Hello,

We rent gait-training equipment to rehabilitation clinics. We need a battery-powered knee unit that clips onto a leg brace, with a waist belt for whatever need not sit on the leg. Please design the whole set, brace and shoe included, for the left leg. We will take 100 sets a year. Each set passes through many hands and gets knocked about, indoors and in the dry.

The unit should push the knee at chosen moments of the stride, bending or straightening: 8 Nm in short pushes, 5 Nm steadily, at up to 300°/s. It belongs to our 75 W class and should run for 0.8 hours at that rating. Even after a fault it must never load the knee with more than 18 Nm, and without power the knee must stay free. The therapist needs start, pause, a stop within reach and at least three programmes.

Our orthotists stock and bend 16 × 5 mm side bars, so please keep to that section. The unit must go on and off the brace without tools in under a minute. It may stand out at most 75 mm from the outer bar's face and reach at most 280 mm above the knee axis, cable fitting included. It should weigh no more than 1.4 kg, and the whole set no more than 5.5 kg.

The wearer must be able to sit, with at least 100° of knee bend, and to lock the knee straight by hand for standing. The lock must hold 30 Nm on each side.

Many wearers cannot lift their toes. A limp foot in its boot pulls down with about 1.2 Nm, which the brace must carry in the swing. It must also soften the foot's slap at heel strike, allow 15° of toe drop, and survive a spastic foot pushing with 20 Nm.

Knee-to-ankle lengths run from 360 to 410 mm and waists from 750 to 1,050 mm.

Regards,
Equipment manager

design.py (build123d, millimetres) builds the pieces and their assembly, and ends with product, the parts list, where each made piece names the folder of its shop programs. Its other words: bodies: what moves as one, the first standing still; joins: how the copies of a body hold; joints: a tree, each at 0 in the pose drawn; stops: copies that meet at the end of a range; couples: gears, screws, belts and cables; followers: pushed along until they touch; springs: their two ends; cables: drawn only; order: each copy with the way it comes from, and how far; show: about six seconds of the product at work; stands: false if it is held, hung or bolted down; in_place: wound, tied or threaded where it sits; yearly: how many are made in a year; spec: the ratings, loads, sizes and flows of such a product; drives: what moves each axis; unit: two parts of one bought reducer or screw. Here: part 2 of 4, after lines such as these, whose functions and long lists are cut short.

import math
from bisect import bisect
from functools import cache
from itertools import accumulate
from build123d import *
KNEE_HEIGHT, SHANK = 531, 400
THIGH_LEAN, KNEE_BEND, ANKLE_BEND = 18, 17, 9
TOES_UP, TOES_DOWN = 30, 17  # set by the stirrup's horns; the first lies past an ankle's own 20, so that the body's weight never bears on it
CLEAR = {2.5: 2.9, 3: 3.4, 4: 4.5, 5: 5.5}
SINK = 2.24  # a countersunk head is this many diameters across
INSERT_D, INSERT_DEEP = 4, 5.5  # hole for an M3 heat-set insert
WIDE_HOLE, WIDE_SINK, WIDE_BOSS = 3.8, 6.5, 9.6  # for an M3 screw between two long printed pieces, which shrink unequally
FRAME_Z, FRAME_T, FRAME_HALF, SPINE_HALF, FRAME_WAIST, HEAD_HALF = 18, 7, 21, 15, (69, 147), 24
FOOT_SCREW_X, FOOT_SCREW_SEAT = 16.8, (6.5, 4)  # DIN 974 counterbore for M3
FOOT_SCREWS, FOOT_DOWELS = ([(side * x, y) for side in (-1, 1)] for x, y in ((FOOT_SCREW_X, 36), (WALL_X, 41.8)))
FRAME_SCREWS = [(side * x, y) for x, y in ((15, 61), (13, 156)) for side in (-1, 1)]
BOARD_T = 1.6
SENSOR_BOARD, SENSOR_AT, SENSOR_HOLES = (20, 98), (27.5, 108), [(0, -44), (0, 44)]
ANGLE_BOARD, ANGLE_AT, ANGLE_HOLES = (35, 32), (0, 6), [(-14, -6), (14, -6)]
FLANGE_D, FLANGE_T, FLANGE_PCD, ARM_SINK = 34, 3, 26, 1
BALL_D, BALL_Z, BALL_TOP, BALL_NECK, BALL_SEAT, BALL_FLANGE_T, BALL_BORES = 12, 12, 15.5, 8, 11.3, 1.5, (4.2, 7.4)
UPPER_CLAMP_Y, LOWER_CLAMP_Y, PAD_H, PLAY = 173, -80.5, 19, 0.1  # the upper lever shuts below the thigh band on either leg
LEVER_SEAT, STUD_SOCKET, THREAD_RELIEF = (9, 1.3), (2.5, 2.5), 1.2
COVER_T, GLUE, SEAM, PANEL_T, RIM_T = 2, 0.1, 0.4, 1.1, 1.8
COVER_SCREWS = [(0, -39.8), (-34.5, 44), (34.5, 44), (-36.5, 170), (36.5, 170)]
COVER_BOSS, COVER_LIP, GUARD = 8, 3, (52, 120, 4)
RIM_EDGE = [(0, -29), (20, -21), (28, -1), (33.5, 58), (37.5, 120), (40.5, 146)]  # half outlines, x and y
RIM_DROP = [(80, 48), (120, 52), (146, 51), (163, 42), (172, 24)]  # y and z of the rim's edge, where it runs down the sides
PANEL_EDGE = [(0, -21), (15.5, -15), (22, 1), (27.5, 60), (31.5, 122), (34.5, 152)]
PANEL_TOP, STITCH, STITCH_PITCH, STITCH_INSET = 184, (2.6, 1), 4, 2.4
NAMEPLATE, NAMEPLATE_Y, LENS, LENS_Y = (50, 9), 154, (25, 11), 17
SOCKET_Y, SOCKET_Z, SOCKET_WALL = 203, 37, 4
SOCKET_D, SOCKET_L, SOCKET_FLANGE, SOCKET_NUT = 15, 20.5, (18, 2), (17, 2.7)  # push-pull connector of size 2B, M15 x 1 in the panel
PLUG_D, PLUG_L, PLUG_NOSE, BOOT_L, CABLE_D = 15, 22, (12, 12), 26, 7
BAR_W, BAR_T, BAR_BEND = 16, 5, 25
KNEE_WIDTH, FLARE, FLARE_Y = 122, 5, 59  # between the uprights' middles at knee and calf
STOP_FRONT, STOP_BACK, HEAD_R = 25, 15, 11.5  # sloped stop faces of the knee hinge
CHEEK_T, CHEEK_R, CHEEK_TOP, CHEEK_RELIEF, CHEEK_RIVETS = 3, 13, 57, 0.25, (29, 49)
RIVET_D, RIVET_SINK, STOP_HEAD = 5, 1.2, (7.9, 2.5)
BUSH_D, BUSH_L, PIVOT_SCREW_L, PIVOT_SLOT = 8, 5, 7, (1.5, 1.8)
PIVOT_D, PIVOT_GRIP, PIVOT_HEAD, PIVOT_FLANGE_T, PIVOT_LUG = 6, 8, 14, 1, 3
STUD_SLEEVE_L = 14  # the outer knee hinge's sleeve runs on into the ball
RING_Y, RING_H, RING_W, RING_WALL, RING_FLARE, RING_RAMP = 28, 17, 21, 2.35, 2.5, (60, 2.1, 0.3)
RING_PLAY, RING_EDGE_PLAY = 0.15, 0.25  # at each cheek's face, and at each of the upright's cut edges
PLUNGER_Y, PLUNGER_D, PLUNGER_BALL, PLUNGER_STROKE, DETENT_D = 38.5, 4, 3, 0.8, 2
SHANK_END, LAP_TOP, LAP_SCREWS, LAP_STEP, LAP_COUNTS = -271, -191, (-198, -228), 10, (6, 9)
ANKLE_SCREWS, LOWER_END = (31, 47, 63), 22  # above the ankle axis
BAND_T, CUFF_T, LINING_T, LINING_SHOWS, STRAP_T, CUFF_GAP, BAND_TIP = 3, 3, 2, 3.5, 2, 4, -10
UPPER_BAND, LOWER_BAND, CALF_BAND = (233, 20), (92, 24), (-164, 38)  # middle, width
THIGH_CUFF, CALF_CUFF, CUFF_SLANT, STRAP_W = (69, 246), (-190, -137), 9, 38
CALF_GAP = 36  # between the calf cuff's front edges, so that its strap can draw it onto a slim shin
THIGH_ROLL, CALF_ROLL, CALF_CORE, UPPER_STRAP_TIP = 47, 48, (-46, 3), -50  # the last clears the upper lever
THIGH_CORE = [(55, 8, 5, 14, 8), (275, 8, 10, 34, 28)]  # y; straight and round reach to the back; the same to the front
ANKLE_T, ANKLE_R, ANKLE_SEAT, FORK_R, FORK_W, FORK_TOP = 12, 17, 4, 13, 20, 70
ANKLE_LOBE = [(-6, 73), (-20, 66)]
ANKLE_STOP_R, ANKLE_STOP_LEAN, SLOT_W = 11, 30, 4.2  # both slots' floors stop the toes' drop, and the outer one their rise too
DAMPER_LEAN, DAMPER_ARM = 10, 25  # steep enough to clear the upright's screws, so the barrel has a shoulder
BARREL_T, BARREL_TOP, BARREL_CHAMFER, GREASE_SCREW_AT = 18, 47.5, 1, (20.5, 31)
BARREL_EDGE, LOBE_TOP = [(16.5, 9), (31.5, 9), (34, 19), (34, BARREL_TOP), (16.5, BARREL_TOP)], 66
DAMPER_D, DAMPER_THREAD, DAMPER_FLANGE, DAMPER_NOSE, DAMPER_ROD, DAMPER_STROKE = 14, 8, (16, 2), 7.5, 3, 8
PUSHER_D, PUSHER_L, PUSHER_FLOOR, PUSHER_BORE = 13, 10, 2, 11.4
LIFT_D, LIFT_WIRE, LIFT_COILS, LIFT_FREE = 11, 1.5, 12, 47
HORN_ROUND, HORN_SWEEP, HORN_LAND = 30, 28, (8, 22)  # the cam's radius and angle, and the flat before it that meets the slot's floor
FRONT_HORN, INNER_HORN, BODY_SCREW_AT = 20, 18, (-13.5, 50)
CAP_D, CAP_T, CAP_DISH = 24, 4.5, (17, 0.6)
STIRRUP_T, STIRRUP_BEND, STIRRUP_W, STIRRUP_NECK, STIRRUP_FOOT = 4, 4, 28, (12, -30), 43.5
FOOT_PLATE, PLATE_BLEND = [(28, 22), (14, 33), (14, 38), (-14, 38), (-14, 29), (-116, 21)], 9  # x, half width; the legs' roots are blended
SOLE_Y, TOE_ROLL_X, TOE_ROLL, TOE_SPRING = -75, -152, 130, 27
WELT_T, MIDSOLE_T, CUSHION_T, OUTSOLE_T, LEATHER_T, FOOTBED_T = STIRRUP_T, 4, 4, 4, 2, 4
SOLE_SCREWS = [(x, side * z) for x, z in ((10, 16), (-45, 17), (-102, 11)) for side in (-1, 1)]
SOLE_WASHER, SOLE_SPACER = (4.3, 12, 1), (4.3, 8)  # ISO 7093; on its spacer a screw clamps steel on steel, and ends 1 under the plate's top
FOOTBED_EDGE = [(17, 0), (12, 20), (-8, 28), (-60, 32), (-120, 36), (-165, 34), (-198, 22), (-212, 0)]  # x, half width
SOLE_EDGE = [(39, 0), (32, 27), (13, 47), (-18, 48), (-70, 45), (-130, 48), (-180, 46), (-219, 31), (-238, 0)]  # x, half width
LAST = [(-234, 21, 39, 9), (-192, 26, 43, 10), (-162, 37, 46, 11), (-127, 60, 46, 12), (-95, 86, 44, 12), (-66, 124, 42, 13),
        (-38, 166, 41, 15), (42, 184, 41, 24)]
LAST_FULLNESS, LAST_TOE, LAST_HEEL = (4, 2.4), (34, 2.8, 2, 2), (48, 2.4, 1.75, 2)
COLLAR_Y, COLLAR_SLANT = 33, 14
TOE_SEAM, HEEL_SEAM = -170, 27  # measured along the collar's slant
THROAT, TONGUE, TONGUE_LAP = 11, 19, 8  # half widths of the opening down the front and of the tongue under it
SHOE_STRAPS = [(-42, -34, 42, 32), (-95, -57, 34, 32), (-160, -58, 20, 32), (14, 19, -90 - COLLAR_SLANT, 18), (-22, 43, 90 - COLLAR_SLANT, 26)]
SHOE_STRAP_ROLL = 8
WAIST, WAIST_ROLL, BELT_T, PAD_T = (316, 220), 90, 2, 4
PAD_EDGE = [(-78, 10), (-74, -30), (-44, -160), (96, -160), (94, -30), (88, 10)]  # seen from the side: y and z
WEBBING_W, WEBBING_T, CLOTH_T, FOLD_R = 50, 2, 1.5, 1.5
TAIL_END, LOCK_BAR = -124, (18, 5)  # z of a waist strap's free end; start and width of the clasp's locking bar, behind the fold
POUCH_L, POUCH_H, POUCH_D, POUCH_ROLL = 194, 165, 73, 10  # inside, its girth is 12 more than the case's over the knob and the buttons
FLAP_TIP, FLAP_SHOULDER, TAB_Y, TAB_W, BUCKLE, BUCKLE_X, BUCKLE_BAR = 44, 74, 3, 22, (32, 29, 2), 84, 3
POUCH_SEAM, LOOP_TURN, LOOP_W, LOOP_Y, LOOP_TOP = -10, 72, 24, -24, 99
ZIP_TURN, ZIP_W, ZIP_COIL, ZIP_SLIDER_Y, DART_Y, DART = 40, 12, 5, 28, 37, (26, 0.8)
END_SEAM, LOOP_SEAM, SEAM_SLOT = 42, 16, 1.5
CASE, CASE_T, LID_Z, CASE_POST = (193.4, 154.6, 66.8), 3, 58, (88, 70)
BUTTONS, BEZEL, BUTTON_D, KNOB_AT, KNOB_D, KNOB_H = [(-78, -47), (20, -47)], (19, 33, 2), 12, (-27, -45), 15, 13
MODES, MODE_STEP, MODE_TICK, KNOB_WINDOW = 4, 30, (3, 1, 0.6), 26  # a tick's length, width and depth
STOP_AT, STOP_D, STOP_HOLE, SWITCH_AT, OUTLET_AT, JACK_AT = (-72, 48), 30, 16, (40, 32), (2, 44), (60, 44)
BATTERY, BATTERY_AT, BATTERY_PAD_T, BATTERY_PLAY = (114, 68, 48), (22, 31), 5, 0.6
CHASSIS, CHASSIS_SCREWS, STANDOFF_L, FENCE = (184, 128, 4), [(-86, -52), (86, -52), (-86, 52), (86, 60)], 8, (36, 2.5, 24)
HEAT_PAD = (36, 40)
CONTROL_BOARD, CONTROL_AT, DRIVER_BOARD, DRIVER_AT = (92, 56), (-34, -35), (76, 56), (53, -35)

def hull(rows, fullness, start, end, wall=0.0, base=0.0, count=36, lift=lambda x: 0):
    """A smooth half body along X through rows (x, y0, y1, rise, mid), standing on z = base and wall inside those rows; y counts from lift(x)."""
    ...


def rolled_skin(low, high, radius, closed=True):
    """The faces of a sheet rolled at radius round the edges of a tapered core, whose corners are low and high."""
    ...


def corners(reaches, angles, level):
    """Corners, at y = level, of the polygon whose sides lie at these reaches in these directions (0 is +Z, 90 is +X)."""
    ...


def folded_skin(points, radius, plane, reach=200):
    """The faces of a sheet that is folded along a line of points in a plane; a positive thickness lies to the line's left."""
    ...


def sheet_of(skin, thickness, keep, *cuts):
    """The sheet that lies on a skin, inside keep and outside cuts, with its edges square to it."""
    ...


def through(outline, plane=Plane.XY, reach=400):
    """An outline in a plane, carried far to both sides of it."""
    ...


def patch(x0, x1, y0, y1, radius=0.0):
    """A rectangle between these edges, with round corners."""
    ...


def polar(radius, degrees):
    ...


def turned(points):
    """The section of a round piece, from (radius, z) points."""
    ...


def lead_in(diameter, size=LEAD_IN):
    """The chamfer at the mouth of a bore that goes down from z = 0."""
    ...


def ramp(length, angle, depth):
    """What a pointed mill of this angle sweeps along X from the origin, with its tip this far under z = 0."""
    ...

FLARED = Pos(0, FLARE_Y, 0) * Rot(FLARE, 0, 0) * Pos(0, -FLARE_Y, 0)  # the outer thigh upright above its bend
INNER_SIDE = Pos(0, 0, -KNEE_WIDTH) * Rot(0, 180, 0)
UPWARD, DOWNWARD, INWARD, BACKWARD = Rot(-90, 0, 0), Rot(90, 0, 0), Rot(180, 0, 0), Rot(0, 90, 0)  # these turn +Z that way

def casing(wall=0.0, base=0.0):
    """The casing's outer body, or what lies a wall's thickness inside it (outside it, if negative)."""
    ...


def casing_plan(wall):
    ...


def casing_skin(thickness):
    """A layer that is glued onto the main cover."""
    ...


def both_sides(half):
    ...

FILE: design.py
def panel_plan(gap=0.0):
    half = [(x + gap * min(x / 15, 1), y - gap * (y < 0)) for x, y in PANEL_EDGE]
    with BuildSketch() as plan:
        with BuildLine():
            edge = Spline(*both_sides(half))
            ThreePointArc(edge @ 1, (0, PANEL_TOP + gap), edge @ 0)
        make_face()
    return plan.face()


def oval(size, y, gap=0.0):
    length, width = size
    return patch(-length / 2 - gap, length / 2 + gap, y - width / 2 - gap, y + width / 2 + gap, width / 2 + gap - 0.3)


SOCKET_AT = Pos(0, SOCKET_Y, SOCKET_Z) * UPWARD


def make_main_cover():
    with BuildPart() as cover:
        add(casing())
        add(casing(COVER_T, -0.02), mode=Mode.SUBTRACT)
        with BuildPart(mode=Mode.PRIVATE) as bosses:
            with Locations(*[(x, y, FRAME_Z + COVER_LIP) for x, y in COVER_SCREWS]):
                Cylinder(COVER_BOSS / 2 + 1, 7.5, align=(Align.CENTER, Align.CENTER, Align.MIN))
            with Locations(SOCKET_AT * Pos(0, 0, -SOCKET_WALL)):
                Cylinder(SOCKET_FLANGE[0] / 2 + 2.5, 12, align=(Align.CENTER, Align.CENTER, Align.MIN))
            add(casing(COVER_T / 2), mode=Mode.INTERSECT)
        add(bosses.part)
        with Locations(*[Pos(x, y, FRAME_Z + COVER_LIP) * INWARD for x, y in COVER_SCREWS]):
            Hole(INSERT_D / 2, INSERT_DEEP)
        with Locations(SOCKET_AT):
            Hole(SOCKET_D / 2 + 0.15, 10)
            Cylinder(SOCKET_FLANGE[0] / 2 + 0.3, 10, align=(Align.CENTER, Align.CENTER, Align.MIN), mode=Mode.SUBTRACT)
        add(through(oval(LENS, LENS_Y, -1.5)), mode=Mode.SUBTRACT)
    return cover.part


def make_rim():
    """The silver rim runs round the face panel and over the casing's head."""
    with BuildPart() as rim:
        add(casing_skin(RIM_T))
        with BuildSketch(Plane.XY.offset(RIM_DROP[-1][1])):
            with BuildLine():
                edge = Spline(*both_sides(RIM_EDGE))
                Polyline(edge @ 1, (50, 155), (50, 220), (-50, 220), (-50, 155), edge @ 0)
            make_face()
            add(panel_plan(SEAM), mode=Mode.SUBTRACT)
        extrude(amount=60, mode=Mode.INTERSECT)
        with BuildSketch(SIDE_VIEW):
            with BuildLine():
                drop = Spline(*RIM_DROP)
                Polyline(drop @ 1, (RIM_DROP[-1][0], 0), (RIM_DROP[0][0], 0), drop @ 0)
            make_face()
        extrude(amount=60, both=True, mode=Mode.SUBTRACT)
        with Locations(SOCKET_AT):
            Hole(SOCKET_FLANGE[0] / 2 + 0.3, 10)
    return rim.part


def make_face_panel():
    """A row of stitch marks runs round its edge."""
    row = panel_plan(-STITCH_INSET).outer_wire()
    count = round(row.length / STITCH_PITCH)
    with BuildPart() as panel:
        add(casing_skin(PANEL_T))
        with BuildSketch():
            add(panel_plan())
            add([oval(NAMEPLATE, NAMEPLATE_Y, SEAM), oval(LENS, LENS_Y, SEAM)], mode=Mode.SUBTRACT)
            with Locations(*[Plane(row @ (k / count), x_dir=row % (k / count), z_dir=(0, 0, 1)) for k in range(count)]):
                Rectangle(*STITCH, mode=Mode.SUBTRACT)
        extrude(amount=80, mode=Mode.INTERSECT)
    return panel.part


def make_nameplate():
    with BuildPart() as plate:
        add(casing_skin(RIM_T))
        add(through(oval(NAMEPLATE, NAMEPLATE_Y)), mode=Mode.INTERSECT)
    return plate.part


def make_lamp_lens():
    with BuildPart() as lens:
        add(casing_skin(PANEL_T))
        add(through(oval(LENS, LENS_Y)), mode=Mode.INTERSECT)
    return lens.part


def make_leg_side_cover():
    """The mounting face, with openings for the shaft's flange, the clamp's pad and the wall's screws, a lip for the main cover and two finger guards."""
    face = FRAME_Z - COVER_T
    with BuildPart() as cover:
        with BuildSketch(Plane.XY.offset(face)):
            add(casing_plan(0))
        extrude(amount=COVER_T)
        with BuildSketch(Plane.XY.offset(FRAME_Z)):
            with Locations(*COVER_SCREWS):
                Circle(WIDE_BOSS / 2)
            add(casing_plan(COVER_T + 0.3), mode=Mode.INTERSECT)
            add(casing_plan(COVER_T + 0.3).cut(casing_plan(COVER_T + 1.6)))
        extrude(amount=COVER_LIP)
        with BuildSketch(Plane.XY.offset(face)):
            add(casing_plan(0))
            add(casing_plan(COVER_T + 0.3), mode=Mode.SUBTRACT)
            add(patch(-60, 60, *GUARD[:2]), mode=Mode.INTERSECT)
        extrude(amount=-GUARD[2])
        with BuildSketch():
            Circle(FLANGE_D / 2 + 0.75)
            with Locations((0, UPPER_CLAMP_Y - 0.5)):
                RectangleRounded(2 * HEAD_HALF - 1, PAD_H + 1, 4.5)
            with Locations(*FRAME_SCREWS):
                Circle(CLEAR[3] / 2)
            with Locations(*FOOT_SCREWS):
                Circle(FOOT_SCREW_SEAT[0] / 2)
        extrude(amount=FRAME_Z, mode=Mode.SUBTRACT)
        with Locations(*[Pos(x, y, face) * INWARD for x, y in COVER_SCREWS]):
            CounterBoreHole(WIDE_HOLE / 2, WIDE_SINK / 2, COVER_T)
    return cover.part


def board_holes(size):
    return [(sx * (size[0] / 2 - 4), sy * (size[1] / 2 - 4)) for sx in (-1, 1) for sy in (-1, 1)]


def bare_board(size, holes, hole):
    with BuildPart() as board:
        with BuildSketch():
            RectangleRounded(*size, 2)
            with Locations(*holes):
                Circle(hole / 2, mode=Mode.SUBTRACT)
        extrude(amount=BOARD_T)
    return board.part


def make_sensor_board():
    """The thigh's attitude sensor, its microcontroller and the CAN link."""
    return bare_board(SENSOR_BOARD, SENSOR_HOLES, 2.7)


def make_angle_board():
    """Reads the magnet in the knee shaft, and carries the lamp."""
    return bare_board(ANGLE_BOARD, ANGLE_HOLES, 2.7)


def make_control_board():
    return bare_board(CONTROL_BOARD, board_holes(CONTROL_BOARD), 3.2)


def make_driver_board():
    return bare_board(DRIVER_BOARD, board_holes(DRIVER_BOARD), 3.2)


# ---------------------------------------------------------------- brace: uprights and knee hinges
SIDE_VIEW = Plane((0, 0, 0), x_dir=(0, 1, 0), z_dir=(1, 0, 0))  # its points are (y, z)
CHEEK_FACE = BAR_T / 2 + CHEEK_T
UPPER_BAND_INNER = UPPER_BAND[0] - 23  # the upper band drops toward the inner side
RING_DROP = RING_Y - math.sqrt(CHEEK_R ** 2 - (BAR_W / 2 + RING_EDGE_PLAY) ** 2)


def band_screws(middle, width):
    return [middle - width / 4, middle + width / 4]


THIGH_SCREWS = {1: band_screws(*LOWER_BAND) + band_screws(*UPPER_BAND), -1: band_screws(*LOWER_BAND) + band_screws(UPPER_BAND_INNER, UPPER_BAND[1])}


def thigh_upright(side):
    """side: 1 outer, -1 inner. Each flares away from the thigh, and ends below in the hinge's sloped stop face."""
    top, face = THIGH_SCREWS[side][-1] + 7, BAR_T / 2
    knuckle = FLARE_Y + face * math.tan(math.radians(FLARE / 2))
    end = (FLARED * Pos(0, top, -face)).position
    skin = folded_skin([(0, -side * face), (knuckle, -side * face), (end.Y, side * end.Z)], BAR_BEND + BAR_T, SIDE_VIEW)
    outline = Face(Wire.make_polygon([(-BAR_W / 2, STOP_FRONT), (BAR_W / 2, STOP_BACK), (BAR_W / 2, 300), (-BAR_W / 2, 300)]))
    with BuildPart() as upright:
        add(sheet_of(skin, side * BAR_T, through(outline)))
        with Locations(*[Rot(0, 90 - 90 * side, 0) * FLARED * Pos(0, y, face) for y in THIGH_SCREWS[side]]):
            CounterSinkHole(CLEAR[3] / 2, 3 * SINK / 2, BAR_T, 90)
        with Locations(*[(0, y, face) for y in CHEEK_RIVETS]):
            Hole(RIVET_D / 2, BAR_T)
        with Locations((0, PLUNGER_Y, face)):
            Hole(PLUNGER_D / 2, BAR_T)
    return upright.part


def make_outer_thigh_upright():
    return thigh_upright(1)


def make_inner_thigh_upright():
    return thigh_upright(-1)


def shank_outline():
    """The head turns between the cheeks; its nose meets the thigh upright when the knee is straight, and the lock ring drops over it."""
    half, slope = BAR_W / 2, (STOP_BACK - STOP_FRONT) / BAR_W
    with BuildSketch() as plan:
        add(patch(-half, half, SHANK_END, 0))
        fillet(plan.vertices().group_by(Axis.Y)[0], 4)
        Circle(HEAD_R)
        add(patch(-2 * half, -half, -2 * half, 2 * half), mode=Mode.SUBTRACT)
        Polygon((-half, 0), polar(HEAD_R, 25), (1, STOP_FRONT + slope * (half + 1)), (-half + 1, STOP_FRONT + slope),
                (-half, STOP_FRONT - 1.5), align=None)
    return plan.face()


LAP_ROW, LAP_HOLES = ([LAP_SCREWS[0] - (k - above) * LAP_STEP for k in range(count)] for above, count in zip((1, 0), LAP_COUNTS))


def shank_upright(side):
    """side: 1 outer, -1 inner. The band's screws are sunk in the face that looks away from the calf."""
    with BuildPart() as upright:
        extrude(shank_outline(), amount=BAR_T / 2, both=True)
        Hole(BUSH_D / 2)
        with Locations(*[Rot(0, 90 - 90 * side, 0) * Pos(0, y, BAR_T / 2) for y in band_screws(*CALF_BAND)]):
            CounterSinkHole(CLEAR[3] / 2, 3 * SINK / 2, BAR_T, 90)
        with Locations(*[(0, y) for y in LAP_ROW]):
            Hole(CLEAR[5] / 2)
    return upright.part


def make_outer_shank_upright():
    return shank_upright(1)


def make_inner_shank_upright():
    return shank_upright(-1)


def make_lower_upright():
    """Laps the shank upright. The rows of holes give 400 to 420 from knee to ankle.

    Two more pairs lie in the box: with 20 cut off the top for 380 to 400, and with 40 cut off for 360 to 380.
    """
    with BuildPart() as upright:
        with BuildSketch() as plan:
            add(patch(-BAR_W / 2, BAR_W / 2, LOWER_END - SHANK, LAP_TOP))
            fillet(plan.vertices().group_by(Axis.Y)[0], 7)
            fillet(plan.vertices().group_by(Axis.Y)[-1], 2)
        extrude(amount=BAR_T / 2, both=True)
        with Locations(*[(0, y) for y in LAP_HOLES]):
            Hole(2.5)
        with Locations(*[(0, y - SHANK) for y in ANKLE_SCREWS]):
            Hole(CLEAR[4] / 2)
    return upright.part


def flange_plan(play=0.0):
    """A pivot sleeve's flange, drawn out to a lug that keeps it from turning."""
    big, small, reach = PIVOT_HEAD / 2 + play, PIVOT_LUG / 2 + play, PIVOT_HEAD / 2 + 0.5
    lean = math.degrees(math.asin((big - small) / reach))
    (x0, y0), (x1, y1) = polar(big, lean), polar(small, lean)
    with BuildSketch() as plan:
        with BuildLine():
            ThreePointArc((-x0, y0), (0, -big), (x0, y0))
            Line((x0, y0), (x1, y1 + reach))
            ThreePointArc((x1, y1 + reach), (0, reach + small), (-x1, y1 + reach))
            Line((-x1, y1 + reach), (-x0, y0))
        make_face()
    return plan.face()


def cheek_blank():
    with BuildPart() as blank:
        with BuildSketch(Plane.XY.offset(BAR_T / 2)):
            Circle(CHEEK_R)
            with Locations((0, CHEEK_TOP / 2)):
                SlotOverall(CHEEK_TOP, BAR_W, rotation=90)
        extrude(amount=CHEEK_T)
    return blank.part


def cheek(inner):
    """Drawn on the upright's +Z face. It is relieved where the shank's head turns."""
    with BuildPart() as plate:
        add(cheek_blank())
        with BuildSketch(Plane.XY.offset(BAR_T / 2)):
            add(patch(-20, 20, -20, STOP_FRONT + 1.5))
        extrude(amount=CHEEK_RELIEF, mode=Mode.SUBTRACT)
        with BuildSketch(Plane.XY.offset(PIVOT_GRIP / 2)):
            if inner:
                add(flange_plan(0.2))
            else:
                Circle(PIVOT_HEAD / 2 + 0.1)
        extrude(amount=CHEEK_T, mode=Mode.SUBTRACT)
        Hole(PIVOT_D / 2, 2 * CHEEK_FACE)
        with Locations(*[(0, y, CHEEK_FACE) for y in CHEEK_RIVETS]):
            Hole(RIVET_D / 2, CHEEK_T)
        with Locations(*[(0, y, CHEEK_FACE) for y in CHEEK_RIVETS[:1 + inner]]):
            CounterSinkHole(RIVET_D / 2, RIVET_D / 2 + RIVET_SINK, CHEEK_T, 90)
        if not inner:
            with Locations((0, PLUNGER_Y, CHEEK_FACE)):
                Hole(PLUNGER_D / 2 + 0.1, CHEEK_T)
    return plate.part


def make_outer_cheek():
    return cheek(False)


def make_inner_cheek():
    return cheek(True)


def rivet_head(raised):
    """From the shank to the axis: sunk flush, or raised."""
    r, (across, high) = RIVET_D / 2, STOP_HEAD
    if raised:
        return [(r, CHEEK_FACE), (across / 2, CHEEK_FACE), (across / 2, CHEEK_FACE + high - 0.5), (across / 2 - 0.5, CHEEK_FACE + high), (0, CHEEK_FACE + high)]
    return [(r, CHEEK_FACE - RIVET_SINK), (r + RIVET_SINK, CHEEK_FACE), (0, CHEEK_FACE)]


def rivet(raised):
    """As set: its tail is spread into the inner cheek's countersink."""
    with BuildPart() as pin:
        revolve(turned([(r, -z) for r, z in rivet_head(False)[::-1]] + rivet_head(raised)), Axis.Z)
    return pin.part


def make_cheek_rivet():
    """Flush on both sides, so that the lock ring slides over it."""
    return rivet(False)


def make_stop_rivet():
    """Its head stops the lock ring."""
    return rivet(True)


RING_BORE = (BAR_W + 2 * RING_EDGE_PLAY, 2 * (CHEEK_FACE + RING_PLAY))


def make_lock_ring():
    """Drops over the shank's nose to lock the knee straight; a sprung ball runs up its ramp, enters its hole and keeps it raised."""
    half = RING_W / 2
    with BuildPart() as ring:
        with BuildSketch() as plan:
            Polygon((-half, 0), (half, 0), (half + RING_FLARE, RING_H), (-half - RING_FLARE, RING_H), align=None)
            fillet(plan.vertices(), 1)
        extrude(amount=RING_BORE[1] / 2 + RING_WALL, both=True)
        Box(RING_BORE[0], 3 * RING_H, RING_BORE[1], mode=Mode.SUBTRACT)
        with Locations((0, PLUNGER_Y - RING_Y, RING_BORE[1] / 2 + RING_WALL)):
            Hole(DETENT_D / 2, RING_WALL + 1)
        with Locations(Pos(-PLUNGER_BALL, RING_H, RING_BORE[1] / 2 - RING_RAMP[2]) * UPWARD):
            add(ramp(2 * PLUNGER_BALL, *RING_RAMP[:2]), mode=Mode.SUBTRACT)
    return ring.part


SLEEVE_L = PIVOT_GRIP + 0.4  # the screw bears on the sleeve and leaves the hinge free, on the thickest upright too


def hinge_sleeve(length):
    """The pin of a knee or ankle hinge, tapped M4."""
    with BuildPart() as sleeve:
        Cylinder(PIVOT_D / 2 - 0.02, length, align=(Align.CENTER, Align.CENTER, Align.MIN))
        chamfer(sleeve.edges().sort_by(Axis.Z)[-1], 0.3)
        extrude(flange_plan(), amount=-PIVOT_FLANGE_T)
        Hole(2, 2 * length)
    return sleeve.part


def make_pivot_sleeve():
    return hinge_sleeve(SLEEVE_L)


def make_stud_sleeve():
    """Carries the ball stud on its free end."""
    return hinge_sleeve(STUD_SLEEVE_L)


def pivot_screw_section():
    r = PIVOT_HEAD / 2
    dome = [(r * math.sin(a) / math.sin(0.7), 1 + r * (math.cos(a) - math.cos(0.7)) / math.sin(0.7)) for a in (0, 0.35, 0.7)]
    return dome, [dome[-1], (r, 0), (1.5, 0), (1.5, -THREAD_RELIEF), (2, -THREAD_RELIEF), (2, 0.5 - PIVOT_SCREW_L), (1.5, -PIVOT_SCREW_L),
                  (0, -PIVOT_SCREW_L), dome[0]]


def make_pivot_screw():
    dome, shank = pivot_screw_section()
    with BuildPart() as screw:
        with BuildSketch(Plane.XZ):
            with BuildLine():
                ThreePointArc(*dome)
                Polyline(*shank)
            make_face()
        revolve(axis=Axis.Z)
        with Locations((0, 0, dome[0][1])):
            Box(2 * PIVOT_HEAD, PIVOT_SLOT[0], 2 * PIVOT_SLOT[1], mode=Mode.SUBTRACT)
    return screw.part


STUD_Z, BALL_FLOOR = SLEEVE_L - PIVOT_GRIP / 2, STUD_SLEEVE_L - PIVOT_GRIP / 2


def make_ball_stud():
    """Takes the place of the outer knee hinge's screw, and centres the unit. Its bore fits over the sleeve, so its bolt only keeps it on."""
    with BuildPart() as stud_:
        with Locations((0, 0, BALL_Z)):
            Sphere(BALL_D / 2)
        with Locations((0, 0, STUD_Z)):
            Cylinder(PIVOT_HEAD / 2, BALL_FLANGE_T, align=(Align.CENTER, Align.CENTER, Align.MIN))
            Cylinder(BALL_NECK / 2, BALL_Z - STUD_Z, align=(Align.CENTER, Align.CENTER, Align.MIN))
        split(bisect_by=Plane.XY.offset(BALL_TOP), keep=Keep.BOTTOM)
        with Locations((0, 0, BALL_TOP)):
            CounterBoreHole(BALL_BORES[0] / 2, BALL_BORES[1] / 2, BALL_TOP - BALL_SEAT)
        with Locations(Pos(0, 0, STUD_Z) * INWARD):
            Hole(PIVOT_D / 2, BALL_FLOOR - STUD_Z)
            add(lead_in(PIVOT_D), mode=Mode.SUBTRACT)
    return stud_.part


# ---------------------------------------------------------------- brace: bands and cuffs
@cache
def thigh_skin(under=0.0):
    """The thigh cuff's outer face, or a layer under it: it flares with the uprights, and more toward the front."""
    angles, levels = range(0, 360, 45), []
    for y, back, back_round, front, front_round in THIGH_CORE:
        half = KNEE_WIDTH / 2 + (y - FLARE_Y) * math.tan(math.radians(FLARE)) - (BAR_T / 2 + BAND_T + THIGH_ROLL) / math.cos(math.radians(FLARE))
        reaches = [abs(x) * (back if x > 0 else front) + math.hypot(x * (back_round if x > 0 else front_round), z * half)
                   for z, x in (polar(1, a) for a in angles)]
        levels.append([p - Vector(0, 0, KNEE_WIDTH / 2) for p in corners(reaches, angles, y)])
    return rolled_skin(*levels, THIGH_ROLL - under)


@cache
def calf_skin(under=0.0):
    half = KNEE_WIDTH / 2 - BAR_T / 2 - BAND_T - CALF_ROLL
    levels = [[p - Vector(0, 0, KNEE_WIDTH / 2) for p in corners([half, CALF_CORE[1], half, -CALF_CORE[0]], range(0, 360, 90), y)] for y in (-220, -100)]
    return rolled_skin(*levels, CALF_ROLL - under)


def slanted(solid):
    """Tips what bounds the top of the thigh cuff down toward the inner side."""
    return solid.rotate(Axis((0, UPPER_BAND[0], 11), (1, 0, 0)), -CUFF_SLANT)


def band_zone(middle, width):
    return through(patch(BAND_TIP, 200, middle - width / 2, middle + width / 2, 3))


def strap_zone(middle, tip=BAND_TIP - 4):
    return through(patch(-200, tip, middle - STRAP_W / 2, middle + STRAP_W / 2, 12))


def front_gap(gap):
    return Solid.make_box(200, 800, gap, Plane((-200, -400, -(KNEE_WIDTH + gap) / 2)))


def band(skin, zone, screws):
    """Half round the back of the limb, with M3 threads at both ends."""
    with BuildPart() as hoop:
        add(sheet_of(skin, BAND_T, zone))
        with Locations(*screws):
            Hole(1.5, BAR_T + BAND_T + 1)
    return hoop.part


THIGH_BAND_SCREWS = [[side * FLARED * Pos(0, y, BAR_T / 2) for side, key in ((Pos(), 1), (INNER_SIDE, -1)) for y in THIGH_SCREWS[key][k:k + 2]]
                     for k in (0, 2)]
CALF_SIDES = [Pos(), INNER_SIDE]
CALF_BAND_SCREWS = [side * Pos(0, y, BAR_T / 2) for side in CALF_SIDES for y in band_screws(*CALF_BAND)]


def make_lower_thigh_band():
    return band(thigh_skin(), band_zone(*LOWER_BAND), THIGH_BAND_SCREWS[0])


def make_upper_thigh_band():
    return band(thigh_skin(), slanted(band_zone(*UPPER_BAND)), THIGH_BAND_SCREWS[1])


def make_calf_band():
    return band(calf_skin(), band_zone(*CALF_BAND), CALF_BAND_SCREWS)


def soft_sheet(skin, thickness, keep, *cuts):
    with BuildPart() as sheet:
        add(sheet_of(skin, thickness, keep, *cuts))
    return sheet.part


def thigh_layer(under, thickness, shows):
    above = slanted(through(Face(Wire.make_polygon([(-200, THIGH_CUFF[1] + 36), (200, THIGH_CUFF[1] - 28), (200, 400),
                                                    (-200, 400)])).cut(patch(-200, 200, 0, THIGH_CUFF[1] - 2))))
    return soft_sheet(thigh_skin(under), -thickness, through(patch(-200, 200, THIGH_CUFF[0] - shows, 300)), above, front_gap(CUFF_GAP))


def make_thigh_cuff():
    return thigh_layer(0, CUFF_T, 0)


def make_thigh_lining():
    return thigh_layer(CUFF_T, LINING_T, LINING_SHOWS)


def calf_layer(under, thickness, shows):
    return soft_sheet(calf_skin(under), -thickness, through(patch(-200, 200, CALF_CUFF[0] - shows, CALF_CUFF[1] + shows)), front_gap(CALF_GAP))


def make_calf_cuff():
    return calf_layer(0, CUFF_T, 0)


def make_calf_lining():
    return calf_layer(CUFF_T, LINING_T, LINING_SHOWS)


def make_upper_thigh_strap():
    """Hook-and-loop straps close the cuffs in front."""
    return soft_sheet(thigh_skin(), STRAP_T, slanted(strap_zone(THIGH_CUFF[1] - STRAP_W / 2 - 6, UPPER_STRAP_TIP)))


def make_lower_thigh_strap():
    return soft_sheet(thigh_skin(), STRAP_T, strap_zone(LOWER_BAND[0]))


def make_calf_strap():
    return soft_sheet(calf_skin(), STRAP_T, strap_zone(CALF_BAND[0]))


# ---------------------------------------------------------------- brace: ankle joints, drawn about their own middle plane
OUTER_ANKLE_Z = -1.5 * BAR_T - ANKLE_T / 2 + ANKLE_SEAT  # the joints stand 92 apart, for ankle bones of 75
INNER_ANKLE_Z = -KNEE_WIDTH + BAR_T / 2 + ANKLE_T / 2
SHOE_Z, STIRRUP_HALF = (OUTER_ANKLE_Z + INNER_ANKLE_Z) / 2, (OUTER_ANKLE_Z - INNER_ANKLE_Z) / 2
BARREL = Rot(0, 0, DAMPER_LEAN)
HORN = Rot(0, 0, ANKLE_STOP_LEAN - TOES_DOWN)  # in the foot; its x axis runs along the rear horns' flat
HORN_CENTRE = Pos(HORN_LAND[1], ANKLE_STOP_R - HORN_ROUND, 0)


def on_damper(height):
    return BARREL * Pos(DAMPER_ARM, height, 0) * UPWARD


def cam_lift(toes_down):
    """Height of the stirrup's cam along the damper's axis. Its wide radius keeps the pressure on the pusher under 400 MPa."""
    return (Rot(0, 0, toes_down - DAMPER_LEAN) * HORN * HORN_CENTRE).position.Y + HORN_ROUND


PUSHER_LOW = round(cam_lift(0), 1)  # with the foot square the pusher rests on its bore's floor, and the toes rise freely from there

LIFT_SEAT, LIFT_TOP = cam_lift(ANKLE_BEND) + PUSHER_FLOOR, BARREL_TOP  # the spring seats inside the damper's hollow cap
GREASE_SCREW = BARREL * Pos(*GREASE_SCREW_AT, BARREL_T / 2)


def upright_seat():
    return patch(-BAR_W / 2 - PLAY, BAR_W / 2 + PLAY, LOWER_END - 0.3, 2 * FORK_TOP, 7)


def pivot_seats():
    """Through the fork: the sleeve's flange lies in the leg side, the screw's head in the other."""
    with BuildPart() as seats:
        Cylinder(PIVOT_D / 2, ANKLE_T)
        with BuildSketch(Plane.XY.offset(PIVOT_GRIP / 2)):
            Circle(PIVOT_HEAD / 2 + 0.1)
        extrude(amount=ANKLE_T)
        with BuildSketch(Plane.XY.offset(-PIVOT_GRIP / 2)):
            add(flange_plan(0.2))
        extrude(amount=-ANKLE_T)
    return seats.part


def fork_slot(side):
    """side: 1 in the outer joint, -1 in the inner one, which faces the other way."""
    return Rot(0, 0, side * ANKLE_STOP_LEAN) * Solid.make_box(100, 50, SLOT_W, Plane((-50, ANKLE_STOP_R - 50, -SLOT_W / 2)))


def barrel_plan():
    with BuildSketch() as plan:
        Polygon(*BARREL_EDGE, align=None)
        fillet(plan.vertices().filter_by(lambda v: v.Y < BARREL_TOP - 1), 3.2)
        fillet(plan.vertices().group_by(Axis.Y)[-1], 1.5)
    return BARREL * plan.face()


def make_ankle_body():
    """The outer joint: a fork whose floor stops the stirrup, a seat for the upright, and a barrel for pusher, lifting spring and damper."""
    barrel = [(BARREL * Pos(x, y)).position for x, y in (*BARREL_EDGE[1:], (BARREL_EDGE[-1][0], LOBE_TOP))]
    with BuildPart() as body:
        with BuildSketch():
            add(barrel_plan())
        extrude(amount=BARREL_T / 2, both=True)
        chamfer([edge for end in (0, -1) for edge in body.faces().sort_by(Axis.Z)[end].edges()], BARREL_CHAMFER)
        with BuildSketch() as plan:
            with BuildLine():
                Polyline((ANKLE_R, 0), *barrel, *ANKLE_LOBE, (-ANKLE_R, 0))
                ThreePointArc((-ANKLE_R, 0), (0, -ANKLE_R), (ANKLE_R, 0))
            make_face()
            fillet(plan.vertices().filter_by(lambda v: v.X > -ANKLE_R + 1 or v.Y > 1), 3.2)
        extrude(amount=ANKLE_T / 2, both=True)
        add([fork_slot(1), pivot_seats()], mode=Mode.SUBTRACT)
        with Locations(*[(0, y) for y in ANKLE_SCREWS]):
            Hole(2)
        with BuildSketch(Plane.XY.offset(ANKLE_T / 2 - ANKLE_SEAT)):
            add(upright_seat())
        extrude(amount=BARREL_T, mode=Mode.SUBTRACT)
        with Locations(on_damper(BARREL_TOP)):
            for diameter, depth in ((PUSHER_D, BARREL_TOP - PUSHER_LOW), (DAMPER_D, DAMPER_THREAD + 2)):
                Cylinder(diameter / 2, depth, align=(Align.CENTER, Align.CENTER, Align.MAX), mode=Mode.SUBTRACT)
            Cylinder(DAMPER_FLANGE[0] / 2 + 0.25, LOBE_TOP, align=(Align.CENTER, Align.CENTER, Align.MIN), mode=Mode.SUBTRACT)
        with Locations(GREASE_SCREW):
            Hole(1.25, BARREL_T / 2)
        with Locations(BODY_SCREW_AT):
            Hole(1.5)
    return body.part


def pusher_section():
    r, bore = PUSHER_D / 2 - 0.025, PUSHER_BORE / 2
    return [(0, 0), (r - 0.3, 0), (r, 0.3), (r, PUSHER_L), (bore, PUSHER_L), (bore, PUSHER_FLOOR), (0, PUSHER_FLOOR)]


def make_pusher():
    """A cup on the stirrup's cam, in which the lifting spring and the damper's rod stand."""
    with BuildPart() as pusher:
        revolve(turned(pusher_section()), Axis.Z)
    return pusher.part


def make_lifting_spring():
    """Lies round the damper's nose, and bears on its shoulder."""
    with BuildPart() as spring:
        with BuildSketch():
            Circle(LIFT_D / 2)
            Circle(LIFT_D / 2 - LIFT_WIRE, mode=Mode.SUBTRACT)
        extrude(amount=LIFT_TOP - LIFT_SEAT)
    return spring.part


def make_ankle_fork():
    """The inner joint, with a seat that brings its upright into line."""
    with BuildPart() as fork:
        with BuildSketch() as plan:
            Circle(FORK_R)
            add(patch(-FORK_W / 2, FORK_W / 2, 0, FORK_TOP, 4))
            fillet(plan.vertices().filter_by(lambda v: abs(math.hypot(v.X, v.Y) - FORK_R) < 0.01 and v.Y > 5), 6)
        extrude(amount=ANKLE_T / 2, both=True)
        with Locations((0, LOWER_END - 0.3, ANKLE_T / 2)):
            Box(50, FORK_TOP, 2 * BAR_T, align=(Align.CENTER, Align.MIN, Align.CENTER), mode=Mode.SUBTRACT)
        add([fork_slot(-1), pivot_seats()], mode=Mode.SUBTRACT)
        with Locations(*[(0, y) for y in ANKLE_SCREWS]):
            Hole(2)
    return fork.part


CAP_FOOT = ANKLE_T / 2 + 0.2


def cap_section():
    top, (dish, deep) = CAP_FOOT + CAP_T, CAP_DISH
    return [(CLEAR[4] / 2, STUD_Z), (PIVOT_HEAD / 2, STUD_Z), (PIVOT_HEAD / 2, CAP_FOOT), (CAP_D / 2, CAP_FOOT), (CAP_D / 2, top - 1.5),
            (CAP_D / 2 - 2, top), (dish / 2, top), (dish / 2, top - deep), (4.25, top - deep), (4.25, top - 2.5), (CLEAR[4] / 2, top - 2.5)]


def make_ankle_cap():
    with BuildPart() as cap:
        revolve(turned(cap_section()), Axis.Z)
    return cap.part


TOP_VIEW = Plane((0, 0, 0), x_dir=(1, 0, 0), z_dir=(0, -1, 0))  # its points are (x, z)


def foot_plate(play=0.0):
    root = FOOT_PLATE[2][1]
    with BuildSketch() as plan:
        Polygon(*FOOT_PLATE, *[(x, -z) for x, z in FOOT_PLATE[::-1]], align=None)
        fillet(plan.vertices().filter_by(lambda v: abs(v.Y) < root - 1), PLATE_BLEND)
        if play:
            offset(amount=play)
    return plan.face()


def make_stirrup():
    """A U with a plate that runs to the ball of the foot. Both heads have a rear horn that meets the fork's floor; the outer one runs on as the cam."""
    front, hub, (land, land_end) = Rot(0, 0, ANKLE_STOP_LEAN + TOES_UP), ANKLE_STOP_R - 0.5, HORN_LAND
    (neck, neck_y), half, low = STIRRUP_NECK, STIRRUP_W / 2, SOLE_Y - 10
    cam = [(HORN * HORN_CENTRE * Pos(polar(HORN_ROUND, 90 - angle))).position for angle in (HORN_SWEEP, HORN_SWEEP / 2, 0)]

    def on_horn(horn, along, height=ANKLE_STOP_R):
        return (horn * Pos(along, height)).position

    leg = [(-neck, neck_y), (-half, SOLE_Y + STIRRUP_BEND + 2), (-half, low), (half, low), (half, SOLE_Y + STIRRUP_BEND + 2), (neck, neck_y)]
    crown = [on_horn(HORN, land), on_horn(HORN, 0, hub), on_horn(front, 0, hub)]
    with BuildSketch() as outer:
        with BuildLine():
            ThreePointArc(*cam)
            Polyline(on_horn(HORN, land_end), *crown, on_horn(front, -6), on_horn(front, -FRONT_HORN), *leg, cam[0])
        make_face()
        fillet(outer.vertices().sort_by(Axis.X)[-1], 1.5)
    with BuildSketch() as inner:
        Polygon(*leg, on_horn(HORN, INNER_HORN), *crown, (-hub, 0), align=None)
        fillet(inner.vertices().sort_by(Axis.Y)[-1], 1.5)
    top, foot = STIRRUP_HALF - STIRRUP_T / 2, STIRRUP_FOOT - STIRRUP_T / 2
    skin = folded_skin([(40, top), (neck_y, top), (SOLE_Y, foot), (SOLE_Y, -foot), (neck_y, -top), (40, -top)], STIRRUP_BEND, SIDE_VIEW)
    with BuildPart() as stirrup:
        add(sheet_of(skin, -STIRRUP_T, Solid.extrude(outer.face(), (0, 0, 60)).fuse(Solid.extrude(inner.face(), (0, 0, -60)))))
        with BuildSketch(TOP_VIEW.offset(-SOLE_Y)):
            add(foot_plate())
        extrude(amount=STIRRUP_T)
        Hole(BUSH_D / 2)
        with Locations(*[Pos(x, SOLE_Y, z) * UPWARD for x, z in SOLE_SCREWS]):
            Hole(2, STIRRUP_T)
    return stirrup.part


# ---------------------------------------------------------------- shoe, drawn about its middle plane
def sole_height(x):
    """The sole is flat as far as the ball of the foot, and rolls up to the toe."""
    spring = math.radians(TOE_SPRING)
    run = TOE_ROLL_X + TOE_ROLL * math.tan(spring / 2) - x
    if run > TOE_ROLL * math.sin(spring):
        return SOLE_Y + (TOE_ROLL_X - x) * math.tan(spring)
    return SOLE_Y + TOE_ROLL - math.sqrt(TOE_ROLL ** 2 - max(run, 0) ** 2)


def sole_skin(under):
    corner = TOE_ROLL_X - under * math.tan(math.radians(TOE_SPRING / 2)), SOLE_Y - under
    toe = Vector(corner) + Vector(polar(160, 180 - TOE_SPRING))
    return folded_skin([(toe.X, toe.Y), corner, (80, SOLE_Y - under)], TOE_ROLL + under, Plane.XY)


def footprint(edge):
    with BuildSketch() as plan:
        with BuildLine():
            Spline(*edge, *[(x, -z) for x, z in edge[-2:0:-1]], periodic=True)
        make_face()
    return through(plan.face(), TOP_VIEW)


@cache
def whole_sole():
    return sheet_of(sole_skin(0), -WELT_T - MIDSOLE_T - CUSHION_T - OUTSOLE_T, footprint(SOLE_EDGE))


def sole_layer(under, thickness, opening=None, places=SOLE_SCREWS):
    with BuildPart() as layer:
        add(whole_sole())
        add(Solid.thicken(sole_skin(under), -thickness), mode=Mode.INTERSECT)
        if opening:
            with BuildSketch(TOP_VIEW):
                with Locations(*places):
                    add(opening)
            extrude(amount=200, mode=Mode.SUBTRACT)
    return layer.part


def make_welt():
    """The stirrup and its plate lie in its window."""
    return sole_layer(0, WELT_T, Rectangle(STIRRUP_W + 0.8, 2 * STIRRUP_FOOT + 2.5) + foot_plate(0.3), [(0, 0)])


def make_midsole():
    return sole_layer(WELT_T, MIDSOLE_T, Circle(SOLE_SPACER[1] / 2 + 0.1))


def make_cushion():
    """Takes the washers and heads of the stirrup's screws."""
    return sole_layer(WELT_T + MIDSOLE_T, CUSHION_T, Circle(SOLE_WASHER[1] / 2 + 0.5))


def make_outsole():
    return sole_layer(WELT_T + MIDSOLE_T + CUSHION_T, OUTSOLE_T)


@cache
def last(wall=0.0, base=0.0):
    """The outer half of the shoe's form."""
    rows = [(x, 0, crest, half, widest) for x, crest, half, widest in LAST]
    return hull(rows, LAST_FULLNESS, LAST_TOE, LAST_HEEL, wall, base, 130, sole_height)


COLLAR = Pos(0, COLLAR_Y, 0) * Rot(0, 0, -COLLAR_SLANT)


@cache
def lasted_layer(under):
    """The outer half of a layer of leather on the last."""
    return last(under).cut(last(under + LEATHER_T, -0.2))


def upper_panel(under, front, back, low, high, whole=False):
    """The leather under the collar between two seams across the foot and two along it; whole: on both sides of the middle."""
    with BuildPart() as panel:
        add(lasted_layer(under))
        with BuildSketch(Plane(COLLAR).offset(low)):
            add(patch(front, back, -200, 0))
        extrude(amount=high - low, mode=Mode.INTERSECT)
        add(max(panel.solids(), key=lambda solid: solid.center().Y), mode=Mode.REPLACE)
        if whole:
            mirror(about=Plane.XY)
    return panel.part


@cache
def make_outer_quarter():
    """One side of the upper, lasted under the foot. The quarters stand apart down the front, so the boot opens as far as the toe cap."""
    return upper_panel(0, TOE_SEAM, 100, THROAT, 60)


def make_inner_quarter():
    with BuildPart() as upper:
        add(make_outer_quarter().mirror(Plane.XY))
    return upper.part


def make_toe_cap():
    return upper_panel(0, -300, TOE_SEAM, -1, 60, whole=True)


def make_back_strap():
    """Joins the quarters at the heel."""
    return upper_panel(0, HEEL_SEAM, 100, -1, THROAT, whole=True)


def make_tongue():
    """Sewn under the toe cap only; it folds forward to let the foot in."""
    return upper_panel(LEATHER_T, TOE_SEAM - TONGUE_LAP, -20, -1, TONGUE, whole=True)


def make_insole():
    """Fills the strip between the quarters' lasted edges."""
    keep = COLLAR * through(patch(TOE_SEAM + 1, HEEL_SEAM - 1, -200, 0), reach=THROAT)
    return soft_sheet(sole_skin(0), LEATHER_T, keep)


def make_footbed():
    """Pads the foot over the insole and the stirrup's plate."""
    return soft_sheet(sole_skin(-LEATHER_T), FOOTBED_T, footprint(FOOTBED_EDGE))


def strap_plane(k):
    x, y, lean, _ = SHOE_STRAPS[k]
    return Plane((x, y, 0), x_dir=(0, 0, 1), z_dir=polar(1, 90 + lean))


def shoe_strap(k):
    """Drawn in its own plane, with z toward the shoe's crest: it lies taut over the upper."""
    plane, angles, half = strap_plane(k), (-81, -54, -27, 0, 27, 54, 81), SHOE_STRAPS[k][3] / 2
    form, reaches = plane.to_local_coords(last()), []
    for y in (-half, 0, half):
        points = [edge @ (i / 60) for edge in form.intersect(Plane.XZ.offset(-y)).edges() for i in range(61)]
        reaches.append([max(abs(p.X) * abs(x) + p.Z * z for p in points if p.Z > -25) - SHOE_STRAP_ROLL for z, x in (polar(1, a) for a in angles)])
    bulges = [max(middle - (low + high) / 2, 0) for low, middle, high in zip(*reaches)]
    levels = []
    for way in (-1, 1):
        sides = [(low + high) / 2 + way * (high - low) + bulge for low, _, high, bulge in zip(*reaches, bulges)]
        levels.append(corners([*sides, 40], [*angles, 180], way * 2 * half))
    skin = rolled_skin(*levels, SHOE_STRAP_ROLL, closed=False)
    return soft_sheet(skin, STRAP_T, through(patch(-half, half, 0, 200, half - 3), SIDE_VIEW))


def make_ankle_strap():
    return shoe_strap(0)


def make_instep_strap():
    return shoe_strap(1)


def make_toe_strap():
    return shoe_strap(2)


def make_heel_band():
    """Binds the back of the collar."""
    return shoe_strap(3)


def make_collar_strap():
    """Closes the front of the collar."""
    return shoe_strap(4)


# ---------------------------------------------------------------- belt and pouch
WAIST_X, WAIST_Z = WAIST[0] / 2, -WAIST[1]
POUCH_X, POUCH_Y = POUCH_L / 2, POUCH_H / 2
# The case lies on the sleeve's bottom and against its windows.
CASE_AT = Pos(0, (CASE[1] - POUCH_H) / 2 + CLOTH_T + 0.2, POUCH_D - CASE[2] - 2 * CLOTH_T - 0.2)
CASE_FLOOR, CASE_TOP = CLOTH_T + CASE_T, CLOTH_T + CASE[2]
CHASSIS_TOP, BOARD_Z = CASE_FLOOR + CHASSIS[2], CASE_FLOOR + STANDOFF_L
FLAP_TOP = POUCH_D + CLOTH_T
FOLD_GAP, TAB_GAP = 2 * WEBBING_T + 1.2, 2 * FOLD_R + 0.6  # inside a strap that is folded round a buckle's bar
CLASP_X = 34
SWITCH_PLACE = Pos(-CASE[0] / 2, *SWITCH_AT) * Rot(0, -90, 0) * Rot(0, 0, 90)
JACK_PLACE = Pos(JACK_AT[0], 2 - CASE[1] / 2, JACK_AT[1]) * DOWNWARD
OUTLET_PLACE = Pos(OUTLET_AT[0], -CASE[1] / 2, OUTLET_AT[1]) * DOWNWARD
CASE_POSTS = [(sx * CASE_POST[0], sy * CASE_POST[1]) for sx in (-1, 1) for sy in (-1, 1)]
BOARD_POSTS = [(at[0] + x, at[1] + y) for size, at in ((CONTROL_BOARD, CONTROL_AT), (DRIVER_BOARD, DRIVER_AT)) for x, y in board_holes(size)]
FENCES = [Pos(BATTERY_AT) * Rot(0, 0, 90 * k) * Pos(0, BATTERY[1 - k % 2] / 2 + FENCE[1] / 2 + BATTERY_PLAY) for k in range(4)]
BEZEL_DROP = 3  # a bezel's middle lies this far below its button


def on_pad(turn):
    """The plane that touches the pad's left corner, this far round from the back."""
    return Pos(WAIST_ROLL - WAIST_X, 0, -WAIST_ROLL) * Rot(0, -turn, 0) * Pos(0, 0, WAIST_ROLL)


def belt_layer(under, thickness):
    x, back, front = WAIST_X - under, -under, WAIST_Z + under
    path = [(-40, front), (-x, front), (-x, back), (x, back), (x, front), (40, front)]
    with BuildSketch() as side:
        Polygon(*PAD_EDGE, align=None)
        fillet(side.vertices().filter_by(lambda v: v.Y < 0), 45)
    return soft_sheet(folded_skin(path, WAIST_ROLL - under, TOP_VIEW), -thickness, through(side.face(), SIDE_VIEW))


def make_belt_band():
    """A wide band round the back and both hips."""
    return belt_layer(0, BELT_T)


def make_belt_pad():
    return belt_layer(BELT_T, PAD_T)


def make_waist_strap():
    """Sewn to the band's side and threaded through the clasp's ladder lock. Its free tail of 170 sets the girth between 680 and 1180."""
    lying = 2 * WEBBING_T + 0.1
    fold, shut = WAIST_Z - 2 * WEBBING_T - FOLD_GAP, WAIST_Z - lying
    path = [(-WAIST_X, -WAIST_ROLL - 8), (-WAIST_X, WAIST_Z), (-CLASP_X, WAIST_Z), (-CLASP_X, fold), (-CLASP_X - 10, fold), (-CLASP_X - 18, shut),
            (-WAIST_X - lying, shut), (-WAIST_X - lying, TAIL_END)]
    skin = folded_skin(path, [WAIST_ROLL, *4 * [2 * WEBBING_T], WAIST_ROLL + lying], TOP_VIEW)
    return soft_sheet(skin, -WEBBING_T, through(patch(-400, 400, -WEBBING_W / 2, WEBBING_W / 2)))


def make_cable_loop():
    """A strap down the left hip, with a bight that carries the cable."""
    path = [(LOOP_Y - 24, 0), (LOOP_Y - 10, 0), (LOOP_Y - 6, CABLE_D + 2), (LOOP_Y + 6, CABLE_D + 2), (LOOP_Y + 16, 0), (LOOP_TOP, 0)]
    seam = patch(-LOOP_SEAM / 2, LOOP_SEAM / 2, DART_Y, DART_Y + SEAM_SLOT)
    return soft_sheet(folded_skin(path, 2 * WEBBING_T, SIDE_VIEW), WEBBING_T, through(patch(-LOOP_W / 2, LOOP_W / 2, -200, 200)), through(seam))


def pouch_half(side):
    """The upper (1) or lower (-1) half of a sleeve for the case, with windows for its controls and its plug."""
    path = [(side, 0), (side * POUCH_Y, 0), (side * POUCH_Y, POUCH_D), (POUCH_SEAM + side * SEAM / 2, POUCH_D)]
    with BuildPart() as pouch:
        add(sheet_of(folded_skin(path[::-side], POUCH_ROLL, SIDE_VIEW), -CLOTH_T, through(patch(-POUCH_X, POUCH_X, -200, 200))))
        with BuildSketch(Plane((0, CASE_AT.position.Y, POUCH_D))):
            with Locations(*[(x, y - BEZEL_DROP) for x, y in BUTTONS]):
                RectangleRounded(BEZEL[0] + 1, BEZEL[1] + 1, 4.5)
            with Locations(KNOB_AT):
                Circle(KNOB_WINDOW / 2)
            with Locations(STOP_AT):
                Circle(STOP_D / 2 + 0.5)
        extrude(amount=-2 * CLOTH_T, mode=Mode.SUBTRACT)
        with Locations(CASE_AT * OUTLET_PLACE, CASE_AT * JACK_PLACE * Pos(0, 0, 2)):
            Hole(SOCKET_FLANGE[0] / 2 + 0.5, 2 * CLOTH_T)
    return pouch.part


def make_pouch():
    return pouch_half(1)


def make_pouch_bottom():
    return pouch_half(-1)


def make_pouch_end():
    """Closes the pouch's left end round the main switch, and runs out to the pad as a zipped pocket with a dart and a seam."""
    edge = on_pad(ZIP_TURN) * Pos(ZIP_W / 2, 0, 0)
    tip, slope = edge.position, math.tan(math.radians(ZIP_TURN))
    path = [(-POUCH_X, POUCH_D + 5), (-POUCH_X, tip.Z + (-POUCH_X - tip.X) * slope), (tip.X, tip.Z)]
    with BuildSketch() as side:
        add(patch(-POUCH_Y, POUCH_Y, -60, POUCH_D, POUCH_ROLL))
    with BuildPart() as end:
        add(sheet_of(folded_skin(path, 5, TOP_VIEW), -CLOTH_T, through(side.face(), SIDE_VIEW)))
        with BuildSketch(Plane(CASE_AT * SWITCH_PLACE)):
            RectangleRounded(36, 17, 6)
        extrude(amount=2 * CLOTH_T, mode=Mode.SUBTRACT)
        with Locations(edge * Pos(0, DART_Y, 0)):
            Box(2 * DART[0], DART[1], 4 * CLOTH_T, mode=Mode.SUBTRACT)
        with Locations((-POUCH_X, POUCH_SEAM, POUCH_D - POUCH_ROLL / 2)):
            Box(4 * CLOTH_T, SEAM_SLOT, END_SEAM, align=(Align.CENTER, Align.CENTER, Align.MAX), mode=Mode.SUBTRACT)
    return end.part


def make_flap():
    """Folds round the pouch's open end and lies on its back, where its strap holds it."""
    path = [(POUCH_X - 8, 0), (POUCH_X + 4, 0), (POUCH_X + 4, POUCH_D), (0, POUCH_D)]
    with BuildSketch() as plan:
        with BuildLine():
            Polyline((FLAP_SHOULDER, -POUCH_Y), (150, -POUCH_Y), (150, POUCH_Y), (FLAP_SHOULDER, POUCH_Y))
            ThreePointArc((FLAP_SHOULDER, POUCH_Y), (FLAP_TIP, 0), (FLAP_SHOULDER, -POUCH_Y))
        make_face()
    return soft_sheet(folded_skin(path, 2, TOP_VIEW), -CLOTH_T, through(plan.face()))


TAB_ZONE = patch(-400, 400, TAB_Y - TAB_W / 2, TAB_Y + TAB_W / 2)
BUCKLE_Z = FLAP_TOP + CLOTH_T + (TAB_GAP - BUCKLE[2]) / 2


def make_red_tab():
    """Sewn to the pouch, folded round the buckle's left bar and stitched to itself."""
    bar = BUCKLE_X - BUCKLE[0] / 2
    fold, top, shut = bar + BUCKLE_BAR + CLOTH_T + 0.6, FLAP_TOP + 2 * CLOTH_T + TAB_GAP, FLAP_TOP + 2 * CLOTH_T + 0.1
    path = [(FLAP_TIP - 14, POUCH_D), (FLAP_TIP - 7, POUCH_D), (FLAP_TIP - 1, FLAP_TOP), (fold, FLAP_TOP), (fold, top), (bar - 1, top),
            (bar - 6, shut), (FLAP_TIP - 6, shut)]
    return soft_sheet(folded_skin(path, FOLD_R + CLOTH_T, TOP_VIEW), CLOTH_T, through(TAB_ZONE))


def make_flap_strap():
    """Sewn to the flap, through the buckle and back, with a hook-and-loop tail to pull on."""
    side, bar = POUCH_X + 4 + CLOTH_T, BUCKLE_X + BUCKLE[0] / 2
    fold, top, shut = bar - BUCKLE_BAR - 0.6 - CLOTH_T, FLAP_TOP + 2 * CLOTH_T + TAB_GAP, FLAP_TOP + 2 * CLOTH_T + 0.1
    path = [(side, POUCH_D / 2), (side, FLAP_TOP), (fold, FLAP_TOP), (fold, top), (bar + 1, top), (bar + 6, shut), (side + 14, shut)]
    return soft_sheet(folded_skin(path, [2 + CLOTH_T, *4 * [FOLD_R + CLOTH_T]], TOP_VIEW), -CLOTH_T, through(TAB_ZONE))


def make_buckle():
    length, width, thickness = BUCKLE
    with BuildPart() as buckle:
        with BuildSketch():
            RectangleRounded(length, width, 3)
            with GridLocations((length - BUCKLE_BAR) / 2, 0, 2, 1):
                RectangleRounded((length - 3 * BUCKLE_BAR) / 2, width - 2 * BUCKLE_BAR + 1, 1, mode=Mode.SUBTRACT)
        extrude(amount=thickness)
    return buckle.part


def case_shell():
    with BuildPart() as shell:
        with BuildSketch(Plane.YZ):
            with Locations((0, CLOTH_T + CASE[2] / 2)):
                RectangleRounded(CASE[1], CASE[2], POUCH_ROLL - 1)
        extrude(amount=CASE[0] / 2, both=True)
        offset(amount=-CASE_T, mode=Mode.SUBTRACT)
    return shell.part


def make_case():
    """Holds the chassis, the battery between four fences, the main switch and both sockets."""
    with BuildPart() as case:
        add(case_shell())
        split(bisect_by=Plane.XY.offset(LID_Z), keep=Keep.BOTTOM)
        with BuildSketch(Plane.XY.offset(CASE_FLOOR)):
            with Locations(*FENCES):
                Rectangle(*FENCE[:2])
        extrude(amount=FENCE[2])
        with BuildSketch(Plane.XY.offset(LID_Z)):
            with Locations(*CASE_POSTS):
                RectangleRounded(14, 11, 2)
        extrude(amount=-12)
        with Locations(*[(x, y, LID_Z) for x, y in CASE_POSTS]):
            Hole(INSERT_D / 2, INSERT_DEEP)
        with Locations(*[Pos(x, y, CLOTH_T) * INWARD for x, y in CHASSIS_SCREWS]):
            CounterSinkHole(CLEAR[3] / 2, 3 * SINK / 2, CASE_T, 90)
        with Locations(SWITCH_PLACE):
            Box(19.2, 12.9, 3 * CASE_T, mode=Mode.SUBTRACT)
        with Locations(OUTLET_PLACE):
            Hole(SOCKET_D / 2 + 0.15, 2 * CASE_T)
        with Locations(JACK_PLACE * Pos(0, 0, -CASE_T)):
            Cylinder(9, CASE_T + 1, align=(Align.CENTER, Align.CENTER, Align.MIN))
        with Locations(JACK_PLACE * Pos(0, 0, 2)):
            CounterBoreHole(4.15, 6, 2, 8)
    return case.part


STANDOFF_HOLE = 4.2


def make_chassis():
    """Carries both boards and the battery, and spreads the driver's heat."""
    with BuildPart() as chassis:
        with BuildSketch():
            RectangleRounded(*CHASSIS[:2], 3)
            with Locations(*FENCES[1:]):
                RectangleRounded(FENCE[0] + 4, FENCE[1] + 1.5, 1.5, mode=Mode.SUBTRACT)
        extrude(amount=CHASSIS[2])
        with Locations(*BOARD_POSTS):
            Hole(STANDOFF_HOLE / 2)
        with Locations(*CHASSIS_SCREWS):
            Hole(1.5)
    return chassis.part


def make_heat_pad():
    """Soft silicone, squeezed between the chassis and the driver board."""
    with BuildPart() as pad:
        with BuildSketch():
            RectangleRounded(*HEAT_PAD, 2)
        extrude(amount=BOARD_Z - CHASSIS_TOP + 1)
    return pad.part


BATTERY_TOP = CHASSIS_TOP + BATTERY[2]
LID_SEAT = LID_Z + 4
